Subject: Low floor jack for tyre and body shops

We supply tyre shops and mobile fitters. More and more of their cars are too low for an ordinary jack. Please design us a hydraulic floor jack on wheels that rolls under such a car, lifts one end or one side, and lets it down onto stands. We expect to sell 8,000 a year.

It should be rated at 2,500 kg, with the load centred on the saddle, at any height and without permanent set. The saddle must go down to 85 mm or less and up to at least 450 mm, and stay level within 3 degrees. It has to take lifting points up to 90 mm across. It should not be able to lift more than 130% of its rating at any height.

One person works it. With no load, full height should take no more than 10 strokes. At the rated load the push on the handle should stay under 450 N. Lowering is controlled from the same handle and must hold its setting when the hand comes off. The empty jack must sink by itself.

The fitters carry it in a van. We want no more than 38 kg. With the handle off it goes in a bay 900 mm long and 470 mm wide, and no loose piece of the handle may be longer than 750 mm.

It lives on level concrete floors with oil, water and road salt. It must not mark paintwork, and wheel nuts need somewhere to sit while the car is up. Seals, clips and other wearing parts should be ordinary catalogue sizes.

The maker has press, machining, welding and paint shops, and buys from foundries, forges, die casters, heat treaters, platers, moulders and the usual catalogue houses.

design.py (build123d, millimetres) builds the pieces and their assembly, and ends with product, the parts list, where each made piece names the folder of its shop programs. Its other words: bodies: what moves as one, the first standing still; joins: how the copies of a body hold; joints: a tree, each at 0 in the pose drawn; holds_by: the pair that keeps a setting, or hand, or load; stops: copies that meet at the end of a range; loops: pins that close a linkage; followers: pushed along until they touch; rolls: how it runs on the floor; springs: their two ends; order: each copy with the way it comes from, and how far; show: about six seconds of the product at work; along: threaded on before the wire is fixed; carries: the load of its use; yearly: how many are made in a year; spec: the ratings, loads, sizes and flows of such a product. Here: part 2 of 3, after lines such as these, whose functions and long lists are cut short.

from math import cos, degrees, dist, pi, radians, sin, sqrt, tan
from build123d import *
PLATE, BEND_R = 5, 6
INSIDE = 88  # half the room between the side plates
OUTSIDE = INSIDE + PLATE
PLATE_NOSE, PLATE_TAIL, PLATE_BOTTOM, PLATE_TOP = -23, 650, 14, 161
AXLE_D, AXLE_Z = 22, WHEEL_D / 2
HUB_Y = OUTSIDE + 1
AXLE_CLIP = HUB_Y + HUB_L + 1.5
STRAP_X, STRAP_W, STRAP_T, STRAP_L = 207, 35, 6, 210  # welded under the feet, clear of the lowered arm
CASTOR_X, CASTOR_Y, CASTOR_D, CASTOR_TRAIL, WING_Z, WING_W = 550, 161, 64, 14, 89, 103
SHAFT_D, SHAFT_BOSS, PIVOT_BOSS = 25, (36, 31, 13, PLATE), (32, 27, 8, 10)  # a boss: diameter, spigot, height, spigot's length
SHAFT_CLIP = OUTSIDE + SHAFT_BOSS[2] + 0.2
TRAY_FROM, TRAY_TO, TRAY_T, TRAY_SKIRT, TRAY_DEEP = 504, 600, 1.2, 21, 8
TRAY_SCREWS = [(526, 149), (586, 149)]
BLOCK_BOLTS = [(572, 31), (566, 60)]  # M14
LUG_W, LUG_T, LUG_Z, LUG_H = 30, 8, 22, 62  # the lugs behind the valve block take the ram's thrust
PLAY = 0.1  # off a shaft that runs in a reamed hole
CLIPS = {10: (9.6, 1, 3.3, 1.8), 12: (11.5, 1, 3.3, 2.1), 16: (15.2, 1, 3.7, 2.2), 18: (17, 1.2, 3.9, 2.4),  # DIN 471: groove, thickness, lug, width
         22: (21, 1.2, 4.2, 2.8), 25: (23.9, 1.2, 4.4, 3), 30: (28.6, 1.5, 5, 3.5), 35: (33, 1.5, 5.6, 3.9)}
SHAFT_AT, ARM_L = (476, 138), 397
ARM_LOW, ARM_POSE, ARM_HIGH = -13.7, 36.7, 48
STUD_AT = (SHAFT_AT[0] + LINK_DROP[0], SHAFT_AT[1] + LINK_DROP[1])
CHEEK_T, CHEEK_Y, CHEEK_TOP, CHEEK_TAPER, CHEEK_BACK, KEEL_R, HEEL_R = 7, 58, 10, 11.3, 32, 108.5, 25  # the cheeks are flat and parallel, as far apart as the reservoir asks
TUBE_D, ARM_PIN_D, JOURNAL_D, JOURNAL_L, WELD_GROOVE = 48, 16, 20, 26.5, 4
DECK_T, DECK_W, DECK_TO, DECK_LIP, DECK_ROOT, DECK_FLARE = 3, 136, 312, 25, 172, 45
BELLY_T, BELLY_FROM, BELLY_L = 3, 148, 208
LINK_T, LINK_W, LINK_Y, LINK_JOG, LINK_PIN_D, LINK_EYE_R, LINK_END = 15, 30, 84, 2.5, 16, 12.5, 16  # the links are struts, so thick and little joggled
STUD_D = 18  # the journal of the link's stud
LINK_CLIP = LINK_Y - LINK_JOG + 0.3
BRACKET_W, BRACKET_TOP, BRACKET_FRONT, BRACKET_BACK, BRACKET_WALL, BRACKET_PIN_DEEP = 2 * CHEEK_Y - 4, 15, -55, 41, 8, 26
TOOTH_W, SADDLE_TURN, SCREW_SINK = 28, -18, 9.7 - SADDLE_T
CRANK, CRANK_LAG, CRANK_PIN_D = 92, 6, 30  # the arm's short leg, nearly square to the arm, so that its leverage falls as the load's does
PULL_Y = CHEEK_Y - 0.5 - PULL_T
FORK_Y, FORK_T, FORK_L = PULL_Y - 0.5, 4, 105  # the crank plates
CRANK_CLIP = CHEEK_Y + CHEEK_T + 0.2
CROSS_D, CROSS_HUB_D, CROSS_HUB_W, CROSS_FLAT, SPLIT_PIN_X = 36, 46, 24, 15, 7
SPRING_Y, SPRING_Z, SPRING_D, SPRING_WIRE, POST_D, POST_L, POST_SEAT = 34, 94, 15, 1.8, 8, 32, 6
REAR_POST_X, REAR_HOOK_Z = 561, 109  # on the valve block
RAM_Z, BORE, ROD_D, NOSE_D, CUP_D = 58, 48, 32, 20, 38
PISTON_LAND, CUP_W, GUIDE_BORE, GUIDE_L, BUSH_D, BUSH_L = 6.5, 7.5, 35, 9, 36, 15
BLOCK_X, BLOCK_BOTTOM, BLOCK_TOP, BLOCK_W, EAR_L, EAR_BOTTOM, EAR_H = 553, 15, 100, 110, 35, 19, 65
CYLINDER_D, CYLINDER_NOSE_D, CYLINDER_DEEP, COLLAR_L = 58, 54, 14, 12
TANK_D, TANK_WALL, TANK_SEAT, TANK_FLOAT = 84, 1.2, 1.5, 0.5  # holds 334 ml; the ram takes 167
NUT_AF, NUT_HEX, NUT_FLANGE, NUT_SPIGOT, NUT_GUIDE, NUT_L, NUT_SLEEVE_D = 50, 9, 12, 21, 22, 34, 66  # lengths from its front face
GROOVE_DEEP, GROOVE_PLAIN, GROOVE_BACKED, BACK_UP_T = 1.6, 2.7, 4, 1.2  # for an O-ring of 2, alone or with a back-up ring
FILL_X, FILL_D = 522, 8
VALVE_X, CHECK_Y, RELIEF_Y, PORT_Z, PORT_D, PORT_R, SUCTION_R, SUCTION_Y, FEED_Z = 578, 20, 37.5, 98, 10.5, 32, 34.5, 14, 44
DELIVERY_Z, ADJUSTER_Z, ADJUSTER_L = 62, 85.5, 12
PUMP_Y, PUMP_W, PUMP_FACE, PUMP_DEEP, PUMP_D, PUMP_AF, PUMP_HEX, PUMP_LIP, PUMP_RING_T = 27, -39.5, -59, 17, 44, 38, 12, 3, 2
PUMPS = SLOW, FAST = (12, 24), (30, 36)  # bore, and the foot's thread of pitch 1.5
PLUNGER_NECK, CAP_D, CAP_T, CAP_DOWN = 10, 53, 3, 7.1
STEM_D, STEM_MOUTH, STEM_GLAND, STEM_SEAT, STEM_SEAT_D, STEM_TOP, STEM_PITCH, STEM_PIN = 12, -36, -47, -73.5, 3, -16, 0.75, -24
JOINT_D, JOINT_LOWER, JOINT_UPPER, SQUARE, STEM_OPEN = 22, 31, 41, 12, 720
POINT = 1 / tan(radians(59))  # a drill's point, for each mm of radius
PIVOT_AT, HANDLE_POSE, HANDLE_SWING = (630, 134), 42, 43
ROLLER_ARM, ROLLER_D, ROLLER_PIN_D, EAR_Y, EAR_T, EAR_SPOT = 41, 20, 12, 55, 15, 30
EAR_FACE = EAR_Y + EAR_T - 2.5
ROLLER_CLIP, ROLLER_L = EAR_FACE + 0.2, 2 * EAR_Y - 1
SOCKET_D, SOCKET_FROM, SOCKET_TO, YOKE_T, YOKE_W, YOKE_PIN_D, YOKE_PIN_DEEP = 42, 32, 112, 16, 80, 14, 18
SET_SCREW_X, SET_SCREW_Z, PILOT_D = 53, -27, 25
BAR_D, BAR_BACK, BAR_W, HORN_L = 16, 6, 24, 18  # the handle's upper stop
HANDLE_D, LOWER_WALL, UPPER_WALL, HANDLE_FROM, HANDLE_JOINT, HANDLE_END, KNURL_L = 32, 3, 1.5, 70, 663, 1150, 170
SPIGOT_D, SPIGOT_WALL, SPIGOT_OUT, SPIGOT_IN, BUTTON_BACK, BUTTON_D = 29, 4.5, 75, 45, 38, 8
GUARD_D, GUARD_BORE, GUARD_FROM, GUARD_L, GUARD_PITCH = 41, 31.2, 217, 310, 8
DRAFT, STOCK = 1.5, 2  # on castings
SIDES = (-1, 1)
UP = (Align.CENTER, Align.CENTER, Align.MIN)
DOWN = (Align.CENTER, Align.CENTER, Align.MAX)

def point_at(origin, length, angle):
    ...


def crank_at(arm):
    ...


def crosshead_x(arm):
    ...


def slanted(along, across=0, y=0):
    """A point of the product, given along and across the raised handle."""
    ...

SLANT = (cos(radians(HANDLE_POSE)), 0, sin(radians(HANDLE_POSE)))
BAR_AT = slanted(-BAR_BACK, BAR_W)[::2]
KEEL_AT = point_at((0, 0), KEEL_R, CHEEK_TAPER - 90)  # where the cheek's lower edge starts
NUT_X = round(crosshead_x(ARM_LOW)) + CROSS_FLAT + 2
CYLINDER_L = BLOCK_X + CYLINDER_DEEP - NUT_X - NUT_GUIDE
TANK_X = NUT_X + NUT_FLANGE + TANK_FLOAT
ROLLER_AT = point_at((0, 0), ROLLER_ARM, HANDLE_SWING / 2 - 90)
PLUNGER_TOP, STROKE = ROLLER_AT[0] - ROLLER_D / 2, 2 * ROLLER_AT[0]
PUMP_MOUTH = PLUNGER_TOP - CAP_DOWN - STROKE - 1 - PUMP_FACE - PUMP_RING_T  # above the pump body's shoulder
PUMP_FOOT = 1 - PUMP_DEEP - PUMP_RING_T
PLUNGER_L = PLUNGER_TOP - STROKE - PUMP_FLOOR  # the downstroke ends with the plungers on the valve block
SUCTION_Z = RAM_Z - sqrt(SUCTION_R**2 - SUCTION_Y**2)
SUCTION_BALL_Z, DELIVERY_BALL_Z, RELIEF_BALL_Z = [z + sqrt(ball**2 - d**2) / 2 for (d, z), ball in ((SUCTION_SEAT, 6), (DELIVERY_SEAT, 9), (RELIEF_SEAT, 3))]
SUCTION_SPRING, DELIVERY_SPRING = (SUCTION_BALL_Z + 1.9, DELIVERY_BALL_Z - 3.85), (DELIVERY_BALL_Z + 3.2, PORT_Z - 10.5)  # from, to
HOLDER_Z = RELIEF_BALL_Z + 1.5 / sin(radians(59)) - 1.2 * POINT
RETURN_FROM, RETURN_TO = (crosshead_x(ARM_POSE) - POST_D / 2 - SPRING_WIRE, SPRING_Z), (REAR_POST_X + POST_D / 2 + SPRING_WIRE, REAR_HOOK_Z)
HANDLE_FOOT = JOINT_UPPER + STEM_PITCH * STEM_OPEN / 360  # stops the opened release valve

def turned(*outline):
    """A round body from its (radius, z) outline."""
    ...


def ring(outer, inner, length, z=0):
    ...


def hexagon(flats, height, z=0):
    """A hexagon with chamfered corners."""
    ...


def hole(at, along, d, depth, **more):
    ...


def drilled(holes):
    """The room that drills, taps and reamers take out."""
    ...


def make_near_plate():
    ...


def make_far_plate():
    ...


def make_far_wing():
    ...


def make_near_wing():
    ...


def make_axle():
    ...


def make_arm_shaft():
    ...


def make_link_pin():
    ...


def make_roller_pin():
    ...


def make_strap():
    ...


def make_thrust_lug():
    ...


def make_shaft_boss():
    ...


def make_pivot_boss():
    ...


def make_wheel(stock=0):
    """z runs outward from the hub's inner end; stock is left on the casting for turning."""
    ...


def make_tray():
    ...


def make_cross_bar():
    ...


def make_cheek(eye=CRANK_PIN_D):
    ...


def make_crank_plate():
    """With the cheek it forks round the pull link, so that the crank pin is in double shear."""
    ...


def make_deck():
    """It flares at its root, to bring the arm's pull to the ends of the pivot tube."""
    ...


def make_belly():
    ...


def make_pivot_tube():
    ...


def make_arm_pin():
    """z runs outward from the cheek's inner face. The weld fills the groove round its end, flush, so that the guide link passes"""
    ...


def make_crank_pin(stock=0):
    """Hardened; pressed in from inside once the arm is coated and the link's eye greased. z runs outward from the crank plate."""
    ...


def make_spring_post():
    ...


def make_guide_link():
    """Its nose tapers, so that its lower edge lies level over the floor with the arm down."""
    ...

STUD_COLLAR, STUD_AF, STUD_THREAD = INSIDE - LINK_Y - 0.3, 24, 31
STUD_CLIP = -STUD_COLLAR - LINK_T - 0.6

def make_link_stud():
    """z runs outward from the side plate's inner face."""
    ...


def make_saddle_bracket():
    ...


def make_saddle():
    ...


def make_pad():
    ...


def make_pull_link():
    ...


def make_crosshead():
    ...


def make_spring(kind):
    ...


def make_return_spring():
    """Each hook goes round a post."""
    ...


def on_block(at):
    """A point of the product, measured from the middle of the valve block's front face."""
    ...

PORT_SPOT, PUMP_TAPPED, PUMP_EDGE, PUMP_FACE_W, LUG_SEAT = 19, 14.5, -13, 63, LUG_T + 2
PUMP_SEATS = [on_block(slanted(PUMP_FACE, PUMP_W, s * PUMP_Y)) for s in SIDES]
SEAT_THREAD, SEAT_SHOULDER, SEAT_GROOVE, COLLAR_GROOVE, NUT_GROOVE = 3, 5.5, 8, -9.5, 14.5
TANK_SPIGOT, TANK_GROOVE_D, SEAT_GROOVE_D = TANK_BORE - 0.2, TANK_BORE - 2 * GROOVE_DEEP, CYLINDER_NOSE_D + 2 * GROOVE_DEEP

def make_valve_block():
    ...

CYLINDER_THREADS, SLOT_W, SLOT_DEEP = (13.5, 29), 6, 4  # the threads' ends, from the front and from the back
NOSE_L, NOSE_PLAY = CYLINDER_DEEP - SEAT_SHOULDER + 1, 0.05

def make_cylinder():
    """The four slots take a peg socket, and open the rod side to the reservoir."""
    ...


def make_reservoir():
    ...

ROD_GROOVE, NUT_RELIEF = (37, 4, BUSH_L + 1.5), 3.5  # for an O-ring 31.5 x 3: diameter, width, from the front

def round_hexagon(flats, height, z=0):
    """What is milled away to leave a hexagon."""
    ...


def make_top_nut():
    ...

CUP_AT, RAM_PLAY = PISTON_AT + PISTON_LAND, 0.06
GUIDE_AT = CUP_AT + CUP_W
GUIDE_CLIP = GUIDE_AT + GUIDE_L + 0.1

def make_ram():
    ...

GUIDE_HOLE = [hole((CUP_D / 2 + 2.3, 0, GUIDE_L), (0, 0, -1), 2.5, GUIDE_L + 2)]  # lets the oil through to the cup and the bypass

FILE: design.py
def guide_blank():
    with BuildPart() as guide:
        add(ring(BORE - RAM_PLAY, GUIDE_BORE, GUIDE_L))
        chamfer([e for e in guide.edges().filter_by(GeomType.CIRCLE) if e.radius > CUP_D / 2], 0.4)
    return guide.part

def make_piston_guide():
    """Bronze; it takes the pull links' cross force, and keeps the cup on."""
    with BuildPart() as guide:
        add(guide_blank())
        add(list(drilled(GUIDE_HOLE)), mode=Mode.SUBTRACT)
    return guide.part


PUMP_RELIEF, PUMP_THREAD, SHANK_STEP = 3, 13, 2  # the thread ends 11 into the block, and a plain nose runs on


def pump_blank(bore, thread_d, stock=0):
    """z = 0 is the shoulder on the copper ring. The plunger goes in from the foot, and the lip at the mouth keeps it in."""
    r, nose, b, lip = thread_d / 2, thread_d / 2 - 1, bore / 2 - stock, (bore - SHANK_STEP) / 2 + 0.03
    return turned((bore / 2 + 0.5, PUMP_FOOT), (nose, PUMP_FOOT), (nose, -PUMP_THREAD), (r, 1 - PUMP_THREAD), (r, -PUMP_RELIEF), (nose - 0.1, -PUMP_RELIEF), (nose - 0.1, 0),
                  (PUMP_D / 2, 0), (PUMP_D / 2, PUMP_MOUTH), (lip, PUMP_MOUTH), (lip, PUMP_MOUTH - PUMP_LIP), (b, PUMP_MOUTH - PUMP_LIP), (b, PUMP_FOOT + 1.2))


def make_pump_body(pump):
    with BuildPart() as body:
        add(pump_blank(*pump))
        add(round_hexagon(PUMP_AF, PUMP_HEX, PUMP_MOUTH - PUMP_HEX), mode=Mode.SUBTRACT)
    return body.part


SEAL_AT, PLUNGER_HEAD, PLUNGER_PLAY = 2.5 - PLUNGER_L, 9 - PLUNGER_L, 0.04


def make_plunger(bore, stock=0):
    """z = 0 is the face under the roller; the head's groove takes an O-ring of 2 and its back-up ring."""
    under = PLUNGER_PLAY - 2 * stock
    with BuildPart() as plunger:
        Cylinder((PLUNGER_NECK - under) / 2, PLUNGER_L, align=DOWN)
        add(ring(bore - SHANK_STEP - under, 0, PLUNGER_L - CAP_DOWN, -PLUNGER_L))
        add(ring(bore - under, 0, PLUNGER_L + PLUNGER_HEAD, -PLUNGER_L))
        chamfer([plunger.edges().sort_by(Axis.Z)[i] for i in (0, -1)], 0.5)
        add(ring(bore + 2, bore - 3.3, GROOVE_BACKED, SEAL_AT), mode=Mode.SUBTRACT)
        add(ring(14, CLIPS[PLUNGER_NECK][0], 1.1, CAP_T - CAP_DOWN), mode=Mode.SUBTRACT)
    return plunger.part


def make_spring_cap():
    return ring(CAP_D, PLUNGER_NECK + 0.2, CAP_T)


def make_ball_holder():
    return turned((0, 1.2 * POINT), (1.2, 0), (2, 0), (4.5, 1), (4.5, 3), (2.8, 3), (2.8, 7), (0, 7))


STEM_HOLE = [hole((0, STEM_D / 2, STEM_PIN), (0, -1, 0), 4, STEM_D + 2)]
STEM_SEAL, STEM_RELIEF, STEM_THREAD = STEM_MOUTH - 7.5, (-49, -46), -62


def stem_blank():
    """z is the place along the raised handle. The 60 degree cone shuts the seat; the thread is M10 x 0.75, so that it opens slowly."""
    r, cone = (STEM_D - PLAY) / 2, 1 / tan(radians(30))
    needle = [(STEM_SEAT_D / 2 + more, STEM_SEAT + more * cone) for more in (-0.4, 1.5)]
    return turned((0, needle[0][1]), *needle, (needle[1][0], STEM_THREAD - 2), (4.1, STEM_THREAD), (5, STEM_THREAD + 1),
                  (5, STEM_RELIEF[0]), (4, STEM_RELIEF[0]), (4, STEM_RELIEF[1]), (r, STEM_RELIEF[1]), (r, STEM_SEAL), (4.35, STEM_SEAL), (4.35, STEM_SEAL + 2.7), (r, STEM_SEAL + 2.7), (r, STEM_TOP), (0, STEM_TOP))


def make_release_stem():
    with BuildPart() as stem:
        add(stem_blank())
        add(list(drilled(STEM_HOLE)), mode=Mode.SUBTRACT)
    return stem.part


# ---------------------------------------------------------------- yoke and handle
YOKE_Y = OUTSIDE - PIVOT_BOSS[3] - 1
YOKE_HOLES = [*[hole((0, s * YOKE_Y, 0), (0, -s, 0), YOKE_PIN_D - 0.3, YOKE_PIN_DEEP, ream=YOKE_PIN_D) for s in SIDES],
              hole((ROLLER_AT[0], -EAR_Y - EAR_T, ROLLER_AT[1]), (0, 1, 0), ROLLER_PIN_D - 0.2, 2 * (EAR_Y + EAR_T) + 2, ream=ROLLER_PIN_D),
              hole((SET_SCREW_X, 0, SET_SCREW_Z), (0, 0, 1), 6.8, 18, tap=8, tap_depth=15)]


def yoke_casting(stock=0):
    """Parted at z = 0."""
    r, drop = SOCKET_D / 2, tan(radians(DRAFT))
    with BuildPart() as casting:
        with BuildSketch() as wings:
            half = [(100, 17), (50, YOKE_W), (0, YOKE_W), (0, EAR_Y), (27, EAR_Y), (27, 30), (SOCKET_FROM + 2, 17)]
            Polygon(*half, *[(x, -y) for x, y in reversed(half)], align=None)
            fillet([v for v in wings.vertices() if v.X in (27, 50)], 6)
        extrude(amount=YOKE_T / 2, both=True, taper=3)
        socket = turned((0, SOCKET_FROM - 0.8), (r, SOCKET_FROM), (r, SOCKET_TO - 8), (r + 2.5, SOCKET_TO - 5.5), (r + 2.5, SOCKET_TO - 1.5), (r + 1, SOCKET_TO + stock), (0, SOCKET_TO + 1.5 * stock))
        add(socket, rotation=(0, 90, 0))
        fillet([e for e in casting.edges(Select.NEW).filter_by(Axis.X) if e.length > 50], 4)
        with BuildSketch(Plane.XY.reverse()):  # pad for the set screw
            with Locations((SET_SCREW_X, 0)):
                Circle(9)
        extrude(amount=-SET_SCREW_Z, taper=3)
        for s in SIDES:
            with BuildSketch(Pos(36, s * (EAR_Y + EAR_T / 2 + 1)) * Plane.XY.reverse()):  # rib behind the roller's ear
                RectangleRounded(40, EAR_T - 4, 3)
            extrude(amount=20, taper=3)
            fillet(casting.edges(Select.NEW), 2)
            add(turned((0, EAR_Y + 2), (15, EAR_Y + 3), (15, YOKE_Y + stock), (0, YOKE_Y + 1.5 * stock)), rotation=(-90 * s, 0, 0))
            with BuildSketch(Pos(ROLLER_AT[0] - 0.5, s * (EAR_Y + EAR_T / 2)) * Plane.XY.reverse()):  # ear for the roller
                RectangleRounded(26, EAR_T, 2)
            extrude(amount=12 - ROLLER_AT[1], taper=1.1)
            with BuildSketch(Pos(36, s * 84) * Plane.XY.reverse()):  # lug over the side plate
                RectangleRounded(14, 24, 3)
            extrude(amount=14, taper=3)
            with BuildSketch(Pos(BAR_D / 2 - BAR_BACK + HORN_L / 2 - BAR_W * drop, s * (YOKE_Y - 8))):  # horn that meets the cross bar
                RectangleRounded(HORN_L, 14, 2)
            extrude(amount=BAR_W + 3, taper=DRAFT)
    return casting.part


def make_yoke():
    with BuildPart() as yoke:
        add(yoke_casting())
        with Locations(Plane.YZ.offset(JOINT_UPPER)):
            Cylinder(HANDLE_D / 2 + 0.25, SOCKET_TO, align=UP, mode=Mode.SUBTRACT)
            Cylinder(PILOT_D / 2, JOINT_UPPER, align=DOWN, mode=Mode.SUBTRACT)  # holds the universal joint in line while the handle is out
        with Locations(*[outward(s, ROLLER_AT, EAR_FACE) for s in SIDES]):  # spot faces for the circlips
            Cylinder(EAR_SPOT / 2, 10, align=UP, mode=Mode.SUBTRACT)
        add(list(drilled(YOKE_HOLES)), mode=Mode.SUBTRACT)
    return yoke.part


def make_roller():
    with BuildPart() as roller:
        add(ring(ROLLER_D, ROLLER_PIN_D + 0.2, ROLLER_L, -ROLLER_L / 2))
    return roller.part


BOLT_AF, BOLT_HEAD, BOLT_THREAD, BOLT_L = 27, 11, 21.5, 38


def make_pivot_bolt():
    with BuildPart() as bolt:
        add(hexagon(BOLT_AF, BOLT_HEAD))
        Cylinder(9, BOLT_THREAD, align=DOWN)  # M18
        Cylinder((YOKE_PIN_D - 2 * PLAY) / 2, BOLT_L, align=DOWN)
    return bolt.part


GROOVE_D, GROOVE_W, SQUARE_FROM, SQUARE_PLAY = 23, 9, 23, 0.7
DRIVE_HOLE = [hole((0, 0, HANDLE_FROM + 12), (0, 0, -1), 18, 16)]


def drive_blank():
    """z is the place along the handle. The point finds the joint's socket. The set screw runs in the groove, so the handle turns but stays in; the weld lies in a chamfer."""
    r, spigot, a, b = HANDLE_D / 2, HANDLE_D / 2 - LOWER_WALL - 0.2, SET_SCREW_X - GROOVE_W / 2, SET_SCREW_X + GROOVE_W / 2
    return turned((0, SQUARE_FROM), (3, SQUARE_FROM), (8, SQUARE_FROM + 5), (8, HANDLE_FOOT), (r - 1, HANDLE_FOOT), (r, HANDLE_FOOT + 1), (r, a), (GROOVE_D / 2, a),
                  (GROOVE_D / 2, b), (r, b), (r, HANDLE_FROM - 2), (r - 2, HANDLE_FROM), (spigot, HANDLE_FROM), (spigot, HANDLE_FROM + 12), (0, HANDLE_FROM + 12))


def make_drive_end():
    with BuildPart() as end:
        add(drive_blank())
        with BuildSketch():
            Circle(HANDLE_D)
            Rectangle(SQUARE - SQUARE_PLAY, SQUARE - SQUARE_PLAY, mode=Mode.SUBTRACT)  # rocks in the universal joint's square socket as the stem rises
        extrude(amount=HANDLE_FOOT, mode=Mode.SUBTRACT)
        add(list(drilled(DRIVE_HOLE)), mode=Mode.SUBTRACT)
    return end.part


LOWER_HOLE = [hole((HANDLE_D / 2, 0, HANDLE_JOINT - BUTTON_BACK - HANDLE_FROM), (-1, 0, 0), BUTTON_D + 0.5, 6)]
SPIGOT_HOLE = [hole((SPIGOT_D / 2, 0, -BUTTON_BACK), (-1, 0, 0), BUTTON_D + 0.3, 8)]
UPPER_HOLE = [hole((0, s * HANDLE_D / 2, 8), (0, -s, 0), 7, 5) for s in SIDES]  # for plug welds


def make_tube(wall, length, holes):
    with BuildPart() as tube:
        add(ring(HANDLE_D, HANDLE_D - 2 * wall, length))
        add(list(drilled(holes)), mode=Mode.SUBTRACT)
    return tube.part


def make_lower_handle():
    return make_tube(LOWER_WALL, HANDLE_JOINT - HANDLE_FROM, LOWER_HOLE)


def make_upper_handle():
    return make_tube(UPPER_WALL, HANDLE_END - HANDLE_JOINT, UPPER_HOLE)


def spigot_blank():
    """Its thick end is welded in the upper tube, its thin end slides into the lower one."""
    thin, thick, bore = HANDLE_D / 2 - LOWER_WALL - 0.2, HANDLE_D / 2 - UPPER_WALL - 0.2, SPIGOT_D / 2 - SPIGOT_WALL
    return turned((bore, -SPIGOT_OUT), (thin - 1, -SPIGOT_OUT), (thin, 1 - SPIGOT_OUT), (thin, 0), (thick, 2), (thick, SPIGOT_IN), (bore, SPIGOT_IN))


def make_handle_spigot():
    with BuildPart() as spigot:
        add(spigot_blank())
        add(list(drilled(SPIGOT_HOLE)), mode=Mode.SUBTRACT)
    return spigot.part

def make_guard():
    with BuildPart() as guard:
        add(ring(GUARD_D, GUARD_BORE, GUARD_L))
        fillet([e for e in guard.edges().filter_by(GeomType.CIRCLE) if e.radius > HANDLE_D / 2], 1.5)
        with BuildSketch(Plane.XZ):  # ribbed on the side toward the car
            with Locations((GUARD_D / 2 + 0.8, GUARD_L / 2)):
                with GridLocations(0, GUARD_PITCH, 1, int(GUARD_L / GUARD_PITCH) - 1):
                    Circle(2.5)
        extrude(amount=GUARD_D, both=True, mode=Mode.SUBTRACT)
    return guard.part


# ---------------------------------------------------------------- bought parts
def make_hex_bolt(d, length, flats, head):
    with BuildPart() as bolt:
        add(hexagon(flats, head))
        Cylinder(d / 2, length, align=DOWN)
    return bolt.part


def make_nut(d, flats, height):
    with BuildPart() as nut:
        add(hexagon(flats, height))
        Hole(d / 2)
    return nut.part


def make_socket_screw(d, length, head_d, head, key, shoulder=None):
    with BuildPart() as screw:
        Cylinder(d / 2, length, align=DOWN)
        if shoulder:
            Cylinder(shoulder[0] / 2, shoulder[1], align=DOWN)
        if head:
            Cylinder(head_d / 2, head, align=UP)
        with BuildSketch(Plane.XY.offset(head)):
            RegularPolygon(key / 2, 6, major_radius=False)
        extrude(amount=-0.7 * key, mode=Mode.SUBTRACT)
    return screw.part


def make_pan_screw():
    with BuildPart() as screw:
        Cylinder(4.75, 3.7, align=UP)
        fillet(screw.edges().sort_by(Axis.Z)[-1], 2)
        Cylinder(2.5, 10, align=DOWN)
        with BuildSketch(Plane.XY.offset(1.7)):
            Rectangle(4.8, 1)
            Rectangle(1, 4.8)
        extrude(amount=2, mode=Mode.SUBTRACT)
    return screw.part


def make_split_ring(inner, outer, t):
    """A spring washer, a back-up ring or a wrapped bush."""
    with BuildPart() as washer:
        add(ring(outer, inner, t))
        Box(outer, 0.8, t, align=(Align.MAX, Align.CENTER, Align.MIN), mode=Mode.SUBTRACT)
    return washer.part


def make_circlip(d):
    groove, t, lug, width = CLIPS[d]
    with BuildPart() as clip:
        with BuildSketch():
            with Locations((0.2 * width, 0)):
                Circle(groove / 2 + 0.8 * width)
            Rectangle(groove, 2.7 * lug, align=(Align.MAX, Align.CENTER))
            Circle(groove / 2 + lug, mode=Mode.INTERSECT)
            Circle(groove / 2, mode=Mode.SUBTRACT)
            Rectangle(groove, 0.8 * lug, align=(Align.MAX, Align.CENTER), mode=Mode.SUBTRACT)
            with Locations(*[(-sqrt(((groove + lug) / 2) ** 2 - (0.9 * lug) ** 2), s * 0.9 * lug) for s in SIDES]):
                Circle(0.22 * lug, mode=Mode.SUBTRACT)
        extrude(amount=t)
    return clip.part


def make_o_ring(bore, cord):
    with BuildPart() as seal:
        Torus((bore + cord) / 2, cord / 2)
    return seal.part


def make_ball(d):
    with BuildPart() as ball:
        Sphere(d / 2)
    return ball.part


def make_split_pin():
    """Two half-round legs, bent apart under the crosshead once it is in."""
    r, through = 1.8, CROSS_HUB_D - 1
    with BuildPart() as pin:
        with BuildLine(Plane.XZ) as leg:
            FilletPolyline((0.05, 2), (0.05, -through - 2), (7, -through - 6), radius=2 * r)
        with BuildSketch(Plane.XY.offset(2)):
            Circle(r)
            split(bisect_by=Plane.YZ.offset(0.05))
        sweep(path=leg.line)
        mirror(about=Plane.YZ)
        with Locations((0, 0, 4.2)):
            Torus(2.7, r / 2, rotation=(90, 0, 0))
    return pin.part


def make_grease_nipple():
    with BuildPart() as nipple:
        add(turned((0, -5.5), (3, -5.5), (3, 3), (2.45, 4.4), (2.45, 5.8), (3.25, 6.8), (3.25, 7.9), (1.6, 10.5), (0, 10.5)))
        add(hexagon(7, 3))
    return nipple.part


def make_ram_cup():
    return turned((19, 0), (23.9, 0), (24.5, 7), (22.7, 7), (21.5, 3.5), (20.3, 7), (18.5, 7))


def make_fill_plug():
    return turned((0.5, -5), (3.5, -5), (5, -2.8), (4.4, -1.8), (4.4, 0), (7, 0), (7, 3), (0.5, 3))


def make_clinch_nut():
    return turned((2.5, -0.9), (3.2, -0.9), (3.2, 0), (4.35, 0), (4.35, 2), (2.5, 2))


def make_suction_strainer():
    """A thimble of mesh, drawn solid, on a collar; z runs into the suction hole."""
    return turned((2.2, 4), (3.02, 4), (3.02, 0), (3.6, 0), (3.6, -18), (0, -18), (0, -17.6), (3.2, -17.6), (3.2, -1), (2.2, -1))


def make_castor_head():
    return turned((0, 30), (7, 30), (8, 29), (8, 0), (16, 0), (20, -3), (20, -7), (7, -7), (7, -11.2), (11, -11.2), (11, -14), (0, -14))


def make_castor_fork():
    axle = (CASTOR_TRAIL, CASTOR_D / 2 - WING_Z)
    with BuildPart() as fork:
        with BuildSketch(Plane.XZ) as side:
            Polygon((-21, -7), (-21, -16), (axle[0] - 8, axle[1] - 12), (axle[0] + 12, axle[1] - 12), (axle[0] + 8, -7), align=None)
            fillet(side.vertices().group_by(Axis.Y)[0], 10)
            with Locations(axle):
                Circle(4, mode=Mode.SUBTRACT)
        extrude(amount=17, both=True)
        fillet(fork.edges().filter_by(Axis.X).group_by(Axis.Z)[-1], 5)
        with Locations((0, 0, -11)):
            Box(80, 27, 80, align=DOWN, mode=Mode.SUBTRACT)
        Cylinder(7.1, 12, align=DOWN, mode=Mode.SUBTRACT)
    return fork.part


def make_castor_wheel():
    half = [(4.1, 13.2), (10, 13.2), (11, 4), (25, 4), (27, 12), (CASTOR_D / 2 - 2, 12), (CASTOR_D / 2, 9)]
    return turned(*half, *[(r, -z) for r, z in reversed(half)])


def make_castor_axle():
    half = [(4, 17), (7, 17), (6.5, 19), (3, 20), (0, 20)]
    return turned(*half, *[(r, -z) for r, z in reversed(half)])


def make_joint_hub(square):
    """Half of the universal joint; its ears stand on the y axis."""
    length = JOINT_UPPER if square else JOINT_LOWER
    with BuildPart() as hub:
        add(ring(JOINT_D, 0, length + 5, -5))
        with BuildSketch(Plane.XZ):
            Circle(4.8)
            Polygon((4.8, 0), (4.8, 13), (11, 17), (11, length), (-11, length), (-11, 17), (-4.8, 13), (-4.8, 0), align=None)
        extrude(amount=JOINT_D, both=True, mode=Mode.INTERSECT)
        Box(JOINT_D, 11, 26, mode=Mode.SUBTRACT)
        Cylinder(2.5, JOINT_D, rotation=(90, 0, 0), mode=Mode.SUBTRACT)
        with BuildSketch(Plane.XY.offset(-STEM_TOP - 0.5)):
            Rectangle(SQUARE, SQUARE) if square else Circle(STEM_D / 2)
        extrude(amount=length, mode=Mode.SUBTRACT)
        if not square:
            with Locations((0, 0, -STEM_PIN)):
                Cylinder(2, JOINT_D, rotation=(90, 0, 0), mode=Mode.SUBTRACT)
    return hub.part


def make_joint_cross():
    with BuildPart() as cross:
        Box(10.8, 10.8, 8)
        for turn in ((90, 0, 0), (0, 90, 0)):
            Cylinder(2.45, 20, rotation=turn)
    return cross.part


def make_snap_button():
    z = sqrt((SPIGOT_D - 2 * SPIGOT_WALL) ** 2 - 10**2) / 2 - 0.35
    with BuildPart() as clip:
        with BuildSketch(Plane.XZ):
            with BuildLine():
                FilletPolyline((6, z), (-6, z), (-42, 2.4), (-42, -2.4), (-6, -z), (6, -z), radius=1.8)
            trace(line_width=0.6)
        extrude(amount=5, both=True)
        add(ring(BUTTON_D, 0, HANDLE_D / 2 + 3 - z, z))
        fillet(clip.edges().sort_by(Axis.Z)[-1], 3)
    return clip.part


def make_end_plug():
    with BuildPart() as plug:
        Cylinder(HANDLE_D / 2, 8, align=UP)
        fillet(plug.edges().sort_by(Axis.Z)[-1], 7)
        add(ring(26, 23, 14, -14))
        for z in (-4, -7, -10, -13):  # ribs, as they lie in the tube
            add(ring(HANDLE_D - 2 * UPPER_WALL + 0.08, 23, 1, z))
    return plug.part


def outward(side, at, y):
    """On a side of the jack, z pointing outward."""
    return Plane((at[0], side * y, at[1]), x_dir=(1, 0, 0), z_dir=(0, side, 0)).location


def lengthwise(x, y=0, z=RAM_Z):
    """z pointing rearward, x upward."""
    return Plane((x, y, z), x_dir=(0, 0, 1), z_dir=(1, 0, 0)).location


def slanting(along, across=0, y=0):
    """z pointing up the handle, x toward the car."""
    return Plane(slanted(along, across, y), x_dir=(-SLANT[2], 0, SLANT[0]), z_dir=SLANT).location


TIP_AT = point_at(SHAFT_AT, ARM_L, 180 - ARM_POSE)
LINK_TIP_AT = point_at(STUD_AT, ARM_L, 180 - ARM_POSE)
CRANK_AT, CROSS_AT = crank_at(ARM_POSE), (crosshead_x(ARM_POSE), RAM_Z)

if __name__ == "__main__":
    forward = (-cos(radians(ARM_POSE)), 0, sin(radians(ARM_POSE)))
    arm = Plane((SHAFT_AT[0], 0, SHAFT_AT[1]), x_dir=forward, z_dir=(0, 1, 0)).location
    tube_at = arm * Rot(0, 0, 70)
    saddle_at = Pos(TIP_AT[0], 0, TIP_AT[1] + BRACKET_TOP) * Rot(0, 0, SADDLE_TURN)
    pull = (CRANK_AT[0] - CROSS_AT[0], 0, CRANK_AT[1] - RAM_Z)
    castors = [Pos(CASTOR_X, s * CASTOR_Y, WING_Z) for s in SIDES]
    castor_axles = [outward(s, (CASTOR_X + CASTOR_TRAIL, CASTOR_D / 2), CASTOR_Y) for s in SIDES]
    checks, reliefs = [[Pos(VALVE_X, s * y, 0) for s in SIDES] for y in (CHECK_Y, RELIEF_Y)]
    slow, fast = pumps = [slanting(0, PUMP_W, s * PUMP_Y) for s in SIDES]
    tray_screws = [(s, at) for s in SIDES for at in TRAY_SCREWS]
    pivot_y, flip = OUTSIDE + PIVOT_BOSS[2], Rot(180, 0, 0)
    set_screw = slanting(SET_SCREW_X, SET_SCREW_Z) * Rot(0, -90, 0)
    clip_16, washer_16, washer_8 = make_circlip(LINK_PIN_D), make_split_ring(16.2, 27.4, 3.5), make_split_ring(8.1, 14.8, 2)
    spring_way = (RETURN_TO[0] - RETURN_FROM[0], 0, RETURN_TO[1] - RETURN_FROM[1])
    seal_z, block_bolts = PLUNGER_TOP + SEAL_AT, [(s, at) for s in SIDES for at in BLOCK_BOLTS]
    assembly = Compound(children=[
        outward(-1, (0, 0), INSIDE) * make_near_plate(),  # Near side plate-1
        outward(-1, (0, 0), -INSIDE) * make_far_plate(),  # Far side plate-1
        outward(1, (0, AXLE_Z), 0) * make_axle(),  # Front axle-1
        Pos(STRAP_X, 0, PLATE_BOTTOM) * make_strap(),  # Cross strap-1
        *[Pos(BLOCK_X + EAR_L, s * (INSIDE - LUG_T / 2), LUG_Z) * make_thrust_lug() for s in SIDES],  # Thrust lug
        *[outward(s, SHAFT_AT, OUTSIDE) * make_shaft_boss() for s in SIDES],  # Shaft boss
        *[outward(s, PIVOT_AT, OUTSIDE) * make_pivot_boss() for s in SIDES],  # Pivot boss
        Pos(CASTOR_X, -OUTSIDE, WING_Z) * make_near_wing(),  # Near castor bracket-1
        Pos(CASTOR_X, OUTSIDE, WING_Z) * make_far_wing(),  # Far castor bracket-1
        *[outward(s, (0, AXLE_Z), HUB_Y) * make_wheel() for s in SIDES],  # Front wheel
        *[outward(s, (0, AXLE_Z), AXLE_CLIP - 1) * ring(32, AXLE_D, 1) for s in SIDES],  # Wheel washer
        *[outward(s, (0, AXLE_Z), AXLE_CLIP) * make_circlip(AXLE_D) for s in SIDES],  # Wheel circlip
        *[at * make_castor_head() for at in castors],  # Castor head
        *[at * make_castor_fork() for at in castors],  # Castor fork
        *[at * make_castor_wheel() for at in castor_axles],  # Castor wheel
        *[at * make_castor_axle() for at in castor_axles],  # Castor axle
        *[at * Pos(0, 0, PLATE) * washer_16 for at in castors],  # Spring washer M16
        *[at * Pos(0, 0, PLATE + 3.5) * make_nut(16, 24, 14.8) for at in castors],  # Nut M16
        *[outward(s, STUD_AT, INSIDE) * make_link_stud() for s in SIDES],  # Link stud
        *[outward(s, STUD_AT, OUTSIDE) * washer_16 for s in SIDES],  # Spring washer M16
        *[outward(s, STUD_AT, OUTSIDE + 3.5) * make_nut(16, 24, 14.8) for s in SIDES],  # Nut M16
        *[Plane((STUD_AT[0], s * LINK_Y, STUD_AT[1]), x_dir=forward, z_dir=(0, -s, 0)).location * make_guide_link() for s in SIDES],  # Guide link
        *[outward(s, STUD_AT, INSIDE + STUD_CLIP - CLIPS[STUD_D][1]) * make_circlip(STUD_D) for s in SIDES],  # Stud circlip
        *[outward(s, LINK_TIP_AT, LINK_CLIP) * clip_16 for s in SIDES],  # Link circlip
        outward(1, LINK_TIP_AT, 0) * make_link_pin(),  # Link pin-1
        *[arm * Pos(0, 0, z) * make_cheek() for z in (-CHEEK_Y - CHEEK_T, CHEEK_Y)],  # Arm cheek
        *[arm * Pos(0, 0, z) * make_crank_plate() for z in (-FORK_Y, FORK_Y - FORK_T)],  # Crank plate
        arm * Pos(DECK_TO, CHEEK_TOP) * Rot(-90, 0, 0) * make_deck(),  # Arm deck-1
        arm * Pos(*KEEL_AT) * Rot(0, 0, CHEEK_TAPER) * Pos(BELLY_FROM, 3) * Rot(-90, 0, 0) * make_belly(),  # Arm belly-1
        tube_at * make_pivot_tube(),  # Pivot tube-1
        tube_at * Pos(TUBE_D / 2, 0) * Rot(0, 90, 0) * make_grease_nipple(),  # Grease nipple-1
        outward(1, SHAFT_AT, 0) * make_arm_shaft(),  # Arm shaft-1
        *[outward(s, SHAFT_AT, SHAFT_CLIP) * make_circlip(SHAFT_D) for s in SIDES],  # Shaft circlip
        *[outward(s, TIP_AT, CHEEK_Y) * make_arm_pin() for s in SIDES],  # Arm pin
        *[outward(s, CRANK_AT, FORK_Y - FORK_T) * make_crank_pin() for s in SIDES],  # Crank pin
        *[outward(s, CRANK_AT, CRANK_CLIP) * make_circlip(CRANK_PIN_D) for s in SIDES],  # Crank circlip
        Pos(TIP_AT[0], 0, TIP_AT[1]) * make_saddle_bracket(),  # Saddle bracket-1
        saddle_at * make_saddle(),  # Saddle-1
        saddle_at * make_pad(),  # Saddle pad-1
        saddle_at * Pos(0, 0, 10 - SCREW_SINK) * make_socket_screw(8, 23, 16, 7, 5, shoulder=(10, 10)),  # Saddle screw-1
        *[Plane((CROSS_AT[0], s * PULL_Y, RAM_Z), x_dir=pull, z_dir=(0, s, 0)).location * make_pull_link() for s in SIDES],  # Pull link
        outward(-1, CROSS_AT, 0) * make_crosshead(),  # Crosshead-1
        *[Pos(CROSS_AT[0], s * SPRING_Y, RAM_Z + POST_SEAT + POST_L) * make_spring_post() for s in SIDES],  # Spring post
        Pos(CROSS_AT[0] + SPLIT_PIN_X, 0, RAM_Z + CROSS_HUB_D / 2 - 1) * Rot(0, 0, 90) * make_split_pin(),  # Split pin-1
        *[Plane((RETURN_FROM[0], s * SPRING_Y, SPRING_Z), x_dir=(0, s, 0), z_dir=spring_way).location * make_return_spring() for s in SIDES],  # Return spring
        *[Pos(REAR_POST_X, s * SPRING_Y, REAR_HOOK_Z + 2) * make_spring_post() for s in SIDES],  # Spring post
        Pos(BLOCK_X, 0, RAM_Z) * make_valve_block(),  # Valve block-1
        *[outward(s, at, OUTSIDE) * make_split_ring(14.2, 24.1, 3) for s, at in block_bolts],  # Spring washer M14
        *[outward(s, at, OUTSIDE + 3) * make_hex_bolt(14, 30, 21, 8.8) for s, at in block_bolts],  # Block bolt
        lengthwise(BLOCK_X + SEAT_GROOVE) * make_split_ring(CYLINDER_NOSE_D, SEAT_GROOVE_D, BACK_UP_T),  # Cylinder back-up ring-1
        lengthwise(BLOCK_X + SEAT_GROOVE + (GROOVE_BACKED + BACK_UP_T) / 2) * make_o_ring(53.5, 2),  # Cylinder O-ring-1
        lengthwise(NUT_X + NUT_GUIDE) * make_cylinder(),  # Cylinder-1
        lengthwise(CROSS_AT[0]) * make_ram(),  # Ram-1
        lengthwise(CROSS_AT[0] + CUP_AT) * make_ram_cup(),  # Ram cup-1
        lengthwise(CROSS_AT[0] + GUIDE_AT) * make_piston_guide(),  # Piston guide-1
        lengthwise(CROSS_AT[0] + GUIDE_CLIP) * make_circlip(GUIDE_BORE),  # Piston circlip-1
        *[lengthwise(BLOCK_X - COLLAR_L, s * SUCTION_Y, SUCTION_Z) * make_suction_strainer() for s in SIDES],  # Suction strainer
        lengthwise(TANK_X) * make_reservoir(),  # Reservoir-1
        *[lengthwise(x + GROOVE_PLAIN / 2) * make_o_ring(78, 2) for x in (NUT_X + NUT_GROOVE, BLOCK_X + COLLAR_GROOVE)],  # Reservoir O-ring
        Pos(FILL_X, 0, RAM_Z + TANK_D / 2) * make_fill_plug(),  # Fill plug-1
        lengthwise(NUT_X) * make_top_nut(),  # Top nut-1
        lengthwise(NUT_X) * make_split_ring(ROD_D, BUSH_D, BUSH_L),  # Rod bush-1
        lengthwise(NUT_X + ROD_GROOVE[2] + ROD_GROOVE[1] / 2) * make_o_ring(31.5, 3),  # Rod O-ring-1
        *[at * Pos(0, 0, SUCTION_BALL_Z) * make_ball(6) for at in checks],  # Suction ball

        *[at * Pos(0, 0, SUCTION_SPRING[0]) * make_spring("suction") for at in checks],  # Suction spring
        *[at * Pos(0, 0, DELIVERY_BALL_Z) * make_ball(9) for at in checks],  # Delivery ball
        *[at * Pos(0, 0, DELIVERY_SPRING[0]) * make_spring("delivery") for at in checks],  # Delivery spring
        *[at * Pos(0, 0, RELIEF_BALL_Z) * make_ball(3) for at in reliefs],  # Relief ball
        *[at * Pos(0, 0, HOLDER_Z) * make_ball_holder() for at in reliefs],  # Ball holder

        reliefs[0] * Pos(0, 0, HOLDER_Z + 3) * make_spring("overload"),  # Overload spring-1
        reliefs[1] * Pos(0, 0, HOLDER_Z + 3) * make_spring("changeover"),  # Changeover spring-1
        *[at * Pos(0, 0, ADJUSTER_Z) * make_socket_screw(12, ADJUSTER_L, 0, 0, 6) for at in reliefs],  # Adjusting screw
        *[at * Pos(0, 0, PORT_Z) * ring(16, 12.2, 1.5) for at in checks + reliefs],  # Plug ring
        *[at * Pos(0, 0, PORT_Z + 1.5) * make_socket_screw(12, 12, 17, 3, 6) for at in checks + reliefs],  # Valve plug
        slow * Pos(0, 0, PUMP_FACE) * ring(29, SLOW[1] + 0.3, PUMP_RING_T),  # Slow pump ring-1
        fast * Pos(0, 0, PUMP_FACE) * ring(42, FAST[1] + 0.3, PUMP_RING_T),  # Fast pump ring-1
        slow * Pos(0, 0, PUMP_FACE + PUMP_RING_T) * make_pump_body(SLOW),  # Slow pump body-1
        fast * Pos(0, 0, PUMP_FACE + PUMP_RING_T) * make_pump_body(FAST),  # Fast pump body-1
        slow * Pos(0, 0, PLUNGER_TOP) * make_plunger(SLOW[0]),  # Slow plunger-1
        fast * Pos(0, 0, PLUNGER_TOP) * make_plunger(FAST[0]),  # Fast plunger-1
        slow * Pos(0, 0, seal_z + 1.4) * make_o_ring(8.5, 2),  # Small O-ring-1
        fast * Pos(0, 0, seal_z + 1.4) * make_o_ring(26.5, 2),  # Large O-ring-1
        slow * Pos(0, 0, seal_z + 2.8) * make_split_ring(SLOW[0] - 3.3, SLOW[0], BACK_UP_T),  # Small back-up ring-1
        fast * Pos(0, 0, seal_z + 2.8) * make_split_ring(FAST[0] - 3.3, FAST[0], BACK_UP_T),  # Large back-up ring-1
        *[at * Pos(0, 0, PUMP_FACE) * make_spring("pump") for at in pumps],  # Pump spring
        *[at * Pos(0, 0, PLUNGER_TOP - CAP_DOWN) * make_spring_cap() for at in pumps],  # Spring cap
        *[at * Pos(0, 0, PLUNGER_TOP - CAP_DOWN + CAP_T) * make_circlip(PLUNGER_NECK) for at in pumps],  # Plunger circlip
        slanting(0) * make_release_stem(),  # Release stem-1
        slanting(STEM_SEAL + 1.35) * make_o_ring(8.5, 2),  # Small O-ring-2
        slanting(0) * flip * make_joint_hub(square=False),  # Joint lower hub-1
        slanting(0) * make_joint_cross(),  # Joint cross-1
        slanting(0) * Rot(0, 0, 90) * make_joint_hub(square=True),  # Joint upper hub-1
        slanting(STEM_PIN) * Rot(90, 0, 0) * ring(4, 2.4, 20, -10),  # Stem pin-1
        Plane(slanted(0), x_dir=SLANT, z_dir=(-SLANT[2], 0, SLANT[0])).location * make_yoke(),  # Yoke-1
        outward(1, slanted(*ROLLER_AT)[::2], 0) * make_roller(),  # Roller-1
        outward(1, slanted(*ROLLER_AT)[::2], 0) * make_roller_pin(),  # Roller pin-1
        *[outward(s, slanted(*ROLLER_AT)[::2], ROLLER_CLIP) * make_circlip(ROLLER_PIN_D) for s in SIDES],  # Roller circlip
        *[outward(s, PIVOT_AT, pivot_y) * make_split_ring(18.2, 29.4, 3.5) for s in SIDES],  # Spring washer M18
        *[outward(s, PIVOT_AT, pivot_y + 3.5) * make_pivot_bolt() for s in SIDES],  # Pivot bolt
        outward(1, BAR_AT, 0) * make_cross_bar(),  # Cross bar-1
        *[outward(s, BAR_AT, OUTSIDE) * washer_8 for s in SIDES],  # Spring washer M8
        *[outward(s, BAR_AT, OUTSIDE + 2) * make_hex_bolt(8, 20, 13, 5.3) for s in SIDES],  # Bar bolt
        Pos((TRAY_FROM + TRAY_TO) / 2, 0, PLATE_TOP) * make_tray(),  # Tray-1
        *[outward(s, at, INSIDE - TRAY_T) * flip * make_clinch_nut() for s, at in tray_screws],  # Clinch nut
        *[outward(s, at, OUTSIDE) * make_pan_screw() for s, at in tray_screws],  # Tray screw
        slanting(0) * make_drive_end(),  # Drive end-1
        slanting(HANDLE_FROM) * make_lower_handle(),  # Lower handle-1
        slanting(GUARD_FROM) * make_guard(),  # Handle guard-1
        slanting(HANDLE_JOINT) * make_handle_spigot(),  # Handle spigot-1
        slanting(HANDLE_JOINT) * make_upper_handle(),  # Upper handle-1
        slanting(HANDLE_JOINT - BUTTON_BACK) * Rot(0, 90, 0) * make_snap_button(),  # Snap button-1
        slanting(HANDLE_END) * make_end_plug(),  # End plug-1
        set_screw * washer_8,  # Spring washer M8-3
        set_screw * Pos(0, 0, 2) * make_socket_screw(8, 16, 13, 8, 6),  # Handle screw-1
    ])

RED, BLACK, ZINC = "#b5122b paint", "black paint", "zinc steel"
# The ductile iron is GJS-500-7, and the 42CrMo4 is sold hardened to 30 HRC
S355, S235, C45, CRMO, CASE = "structural steel S355", "mild steel S235", "steel C45", "alloy steel 42CrMo4", "case-hardening steel 16MnCr5"
CASTOR, JOINT = "swivel castor 64 x 24, steel wheel, stem M16 x 30, 800 kg", "universal joint 22 x 72, bore 12 and long hub with square socket 12"
MADE = {
    "Near side plate": (S355, RED), "Far side plate": (S355, RED), "Front axle": (CRMO, RED), "Cross strap": (S235, RED), "Thrust lug": (S355, RED),
    "Shaft boss": (S355, RED), "Pivot boss": (S355, RED), "Near castor bracket": (S355, RED), "Far castor bracket": (S355, RED),
    "Front wheel": ("ductile iron", BLACK), "Tray": ("steel DC01", BLACK), "Cross bar": (CRMO, ZINC),
    "Arm cheek": ("structural steel S700MC", BLACK), "Crank plate": (S355, BLACK), "Arm deck": (S355, BLACK), "Arm belly": (S355, BLACK), "Pivot tube": (S355, BLACK), "Arm shaft": (CRMO, ZINC),
    "Arm pin": (CASE, BLACK), "Crank pin": (CASE, "blackened steel"), "Guide link": (S355, BLACK), "Link stud": ("bolt steel 23MnB4", ZINC),
    "Link pin": (CRMO, "blackened steel"), "Saddle bracket": ("ductile iron", BLACK), "Saddle": (S355, BLACK),
    "Saddle pad": ("rubber NBR", "black rubber"), "Pull link": (C45, BLACK), "Crosshead": (CRMO, BLACK),
    "Spring post": ("cold-heading steel C10C", BLACK), "Return spring": ("spring steel", ZINC),
    "Valve block": ("ductile iron", BLACK), "Cylinder": (CRMO, "steel"), "Ram": (CRMO, "chrome"), "Piston guide": ("phosphor bronze", "bronze"),
    "Reservoir": (S235, BLACK), "Top nut": (C45, "blackened steel"),
    "Ball holder": ("cold-heading steel C10C", "steel"), "Overload spring": ("spring steel", "steel"), "Changeover spring": ("spring steel", "steel"),
    "Suction spring": ("spring steel", "steel"), "Delivery spring": ("spring steel", "steel"),
    "Slow pump body": (C45, "blackened steel"), "Fast pump body": (C45, "blackened steel"), "Slow plunger": (CRMO, "steel"), "Fast plunger": (CRMO, "steel"),
    "Pump spring": ("spring steel", "blackened steel"), "Spring cap": (S235, ZINC), "Release stem": (CRMO, "blackened steel"),
    "Yoke": ("ductile iron", RED), "Roller": (CRMO, "blackened steel"), "Roller pin": (CRMO, "blackened steel"), "Pivot bolt": ("bolt steel 23MnB4", ZINC),
    "Drive end": (S355, BLACK), "Lower handle": (S355, BLACK), "Upper handle": (S355, BLACK), "Handle spigot": (S355, BLACK), "Handle guard": ("TPE", "black rubber")}


def thread(male, d, pitch, start, end):
    """A thread between two points, or two heights on the z axis."""
    return {"male": male, "d": d, "pitch": pitch, "from": start if type(start) is tuple else (0, 0, start), "to": end if type(end) is tuple else (0, 0, end)}


THREADS = {
    "Pivot boss": [thread(False, 18, 2.5, PIVOT_BOSS[2], -PIVOT_BOSS[3])], "Pivot bolt": [thread(True, 18, 2.5, -3, -BOLT_THREAD)],
    "Link stud": [thread(True, 16, 2, 3, STUD_THREAD)], "Release stem": [thread(True, 10, STEM_PITCH, STEM_THREAD, STEM_RELIEF[0])],
    "Top nut": [thread(False, CYLINDER_D, 1.5, NUT_GUIDE + NUT_RELIEF, NUT_L)],
    "Cylinder": [thread(True, CYLINDER_D, 1.5, 0, CYLINDER_THREADS[0]), thread(True, CYLINDER_D, 1.5, CYLINDER_L - CYLINDER_THREADS[1], CYLINDER_L - NOSE_L)],
    "Slow pump body": [thread(True, SLOW[1], 1.5, -PUMP_THREAD, -PUMP_RELIEF)], "Fast pump body": [thread(True, FAST[1], 1.5, -PUMP_THREAD, -PUMP_RELIEF)],
    "Valve block": [thread(False, CYLINDER_D, 1.5, (-COLLAR_L, 0, 0), (SEAT_THREAD, 0, 0)),
                    thread(False, 10, STEM_PITCH, on_block(slanted(STEM_GLAND)), on_block(slanted(STEM_GLAND - 17))),
                    *[thread(False, d, 1.5, at, on_block(slanted(PUMP_FACE - PUMP_TAPPED, PUMP_W, at[1]))) for at, (_, d) in zip(PUMP_SEATS, PUMPS)]]}


def bought(name, material="zinc steel", finish=None, **more):
    return {"bought": name, "material": material, "finish": finish or material, **more}


def circlip(d):
    groove, t = CLIPS[d][:2]
    return bought(f"shaft circlip DIN 471 {d} x {t}, groove {groove} x {t + 0.1:.1f}", "spring steel", "blackened spring steel", flexible=True)


BOUGHT = {
    "Wheel washer": bought("shim ring 22 x 32 x 1, DIN 988", "steel", "blackened steel"), "Wheel circlip": circlip(22), "Shaft circlip": circlip(25),
    "Stud circlip": circlip(STUD_D), "Link circlip": circlip(LINK_PIN_D), "Crank circlip": circlip(CRANK_PIN_D), "Piston circlip": circlip(GUIDE_BORE), "Plunger circlip": circlip(PLUNGER_NECK), "Roller circlip": circlip(ROLLER_PIN_D),
    "Castor head": bought(CASTOR, threads=[thread(True, 16, 2, 0, 30)]), "Castor fork": bought(CASTOR, "steel", BLACK),
    "Castor wheel": bought(CASTOR, "steel", BLACK), "Castor axle": bought(CASTOR),
    **{f"Spring washer M{d}": bought(f"spring lock washer M{d}, DIN 127 B") for d in (8, 14, 16, 18)},
    "Nut M16": {"bought": "ISO4032 M16"}, "Block bolt": {"bought": "ISO4017 M14x30"}, "Bar bolt": bought("ISO4017 M8x20", "alloy steel 10.9", ZINC),
    "Tray screw": {"bought": "ISO7045 M5x10"}, "Clinch nut": {"bought": "CLINCH M5"}, "Handle screw": {"bought": "ISO4762 M8x16"},
    "Grease nipple": bought("cone-head grease nipple M6 x 1, hexagon 7", threads=[thread(True, 6, 1, -5.5, 0)]),
    "Saddle screw": bought("socket shoulder screw M8 x 13, shoulder 10 x 10, class 12.9", "alloy steel 12.9", "blackened steel", threads=[thread(True, 8, 1.25, -10, -23)]),
    "Rod bush": bought("wrapped composite bush 32 x 36 x 15", "bronze"),
    "Slow pump ring": bought("flat sealing ring DIN 7603 24 x 29 x 2", "copper"), "Fast pump ring": bought("flat sealing ring DIN 7603 36 x 42 x 2", "copper"),
    "Plug ring": bought("flat sealing ring DIN 7603 12 x 16 x 1.5", "copper"),
    "Ram cup": bought("hydraulic piston seal 38 x 48 x 7, polyurethane u-cup with anti-extrusion ring, 800 bar", "TPU", "blue"),
    "Fill plug": bought("rubber filler plug 8 with breather hole, NBR", "rubber NBR", "black rubber"),
    "Rod O-ring": {"bought": "ORING 31.5x3", "material": "rubber NBR"}, "Small O-ring": {"bought": "ORING 8.5x2", "material": "rubber NBR"},
    "Large O-ring": {"bought": "ORING 26.5x2", "material": "rubber NBR"}, "Reservoir O-ring": {"bought": "ORING 78x2", "material": "rubber NBR"},
    "Cylinder O-ring": {"bought": "ORING 53.5x2", "material": "rubber NBR"},
    "Cylinder back-up ring": bought("split back-up ring 54 x 57.2 x 1.2", "PTFE", "white plastic", flexible=True),
    "Small back-up ring": bought("split back-up ring 8.7 x 12 x 1.2", "PTFE", "white plastic", flexible=True),
    "Large back-up ring": bought("split back-up ring 26.7 x 30 x 1.2", "PTFE", "white plastic", flexible=True),
    "Suction strainer": bought("press-in thimble strainer, collar 6, steel mesh 0.1", "steel"),
    "Suction ball": {"bought": "BALL 6"}, "Delivery ball": {"bought": "BALL 9"}, "Relief ball": {"bought": "BALL 3"},
    "Adjusting screw": bought("socket set screw DIN 913 M12x1.5 x 12, with locking patch", "steel", threads=[thread(True, 12, 1.5, 0, -ADJUSTER_L)]),
    "Valve plug": bought("screw plug DIN908 M12x1.5, steel, hexagon socket 6", threads=[thread(True, 12, 1.5, -2.25, -12)]),
    "Joint lower hub": bought(JOINT, "steel"), "Joint cross": bought(JOINT, "steel"), "Joint upper hub": bought(JOINT, "steel"),
    "Stem pin": bought("slotted spring pin ISO 8752 4 x 20, heavy duty, 11.24 kN", "spring steel", "oiled spring steel", flexible=True),
    "Split pin": bought("opened split pin ISO1234 4 x 56, in 46 mm pin, zinc-plated steel", "mild steel", ZINC, set=True),
    "Snap button": bought("tube snap button 8 mm, single, long button, for 20 mm bore", "spring steel", ZINC, flexible=True),
    "End plug": bought("tube end plug, domed and ribbed, for tube dia. 32 x 1-2.5", "polyethylene", "black plastic")}

ACROSS, VERTICAL, PAIR, HANDS = (0, 1, 0), (0, 0, 1), ((1, -1), (2, 1)), {1: "near", 2: "far"}
NEAR_FAR = {1: "Near side plate-1", 2: "Far side plate-1"}
ARM_UP = (sin(radians(ARM_POSE)), 0, cos(radians(ARM_POSE)))
TOWARD_CAR = (-SLANT[2], 0, SLANT[0])
LIFT = [ARM_LOW - ARM_POSE, ARM_HIGH - ARM_POSE]
RATED, WORKING, OVERLOAD = 24500, 614, 690  # N on the saddle; bar under it with the arm down, where it needs the most; bar at which the overload valve opens


def point(at, y=0):
    return [at[0], y, at[1]]


def hinge(name, on, moves, at, axis=ACROSS, **more):
    return {"name": name, "type": "hinge", "on": on, "moves": moves, "at": at, "axis": axis, **more}


def put(copies, way, travel):
    return {"put": copies.split(", "), "from": way, "travel": travel}


def both(name, travel, first=1, way=1):
    """One copy on each side, put on from outside (way 1) or from inside (way -1)."""
    return [put(f"{name}-{first + i - 1}", (0, s * way, 0), travel) for i, s in PAIR]


def back(way):
    return tuple(-v for v in way)


def pump_steps(kind, size):
    return [{"put": [f"{kind} plunger-1"]}, put(f"{size} back-up ring-1", back(SLANT), 12), put(f"{size} O-ring-1", back(SLANT), 12), put(f"{kind} pump body-1", SLANT, 70)]


RAM_PARTS, STROKES = ["Ram-1", "Ram cup-1", "Piston guide-1", "Piston circlip-1"], 7
product = {
    "name": "Low-profile hydraulic trolley jack, 2.5 t",
    "yearly": 8000,
    "pieces": {**{name: {"folder": name.lower().replace(" ", "_"), "material": material, "finish": finish, **({"threads": THREADS[name]} if name in THREADS else {})}
                  for name, (material, finish) in MADE.items()}, **BOUGHT},
    "bodies": {  # arm shaft, link pin and roller pin float between their circlips, and are listed with the body that bears them
        "frame": ["Near side plate-1"],
        "arm": ["Arm cheek-1", "Arm cheek-2", "Crank plate-1", "Crank plate-2", "Arm deck-1", "Arm belly-1", "Pivot tube-1", "Grease nipple-1", "Arm pin-1", "Arm pin-2",
                "Crank pin-1", "Crank pin-2", "Crank circlip-1", "Crank circlip-2"],
        "bracket": ["Saddle bracket-1", "Saddle screw-1", "Link pin-1", "Link circlip-1", "Link circlip-2"],
        "saddle": ["Saddle-1", "Saddle pad-1"],
        "ram": [*RAM_PARTS, "Crosshead-1", "Spring post-1", "Spring post-2", "Split pin-1"],
        "yoke": ["Yoke-1", "Roller pin-1", "Roller circlip-1", "Roller circlip-2", "Spring washer M8-3", "Handle screw-1"],
        "roller": ["Roller-1"],
        "handle": ["Drive end-1", "Lower handle-1", "Handle guard-1", "Handle spigot-1", "Upper handle-1", "Snap button-1", "End plug-1"],
        "slow plunger": ["Slow plunger-1", "Small O-ring-1", "Small back-up ring-1", "Spring cap-1", "Plunger circlip-1", "Pump spring-1"],
        "fast plunger": ["Fast plunger-1", "Large O-ring-1", "Large back-up ring-1", "Spring cap-2", "Plunger circlip-2", "Pump spring-2"],
        "stem": ["Release stem-1", "Small O-ring-2", "Joint lower hub-1", "Stem pin-1"],
        "joint cross": ["Joint cross-1"],
        "joint hub": ["Joint upper hub-1"],
        **{f"{HANDS[i]} {body}": [f"{name}-{i}" for name in names] for i in HANDS for body, names in (
            ("guide link", ["Guide link"]), ("pull link", ["Pull link"]), ("wheel", ["Front wheel"]),
            ("suction ball", ["Suction ball"]), ("delivery ball", ["Delivery ball"]), ("relief ball", ["Relief ball", "Ball holder"]),
            ("castor", ["Castor fork", "Castor axle"]), ("castor wheel", ["Castor wheel"]))}},
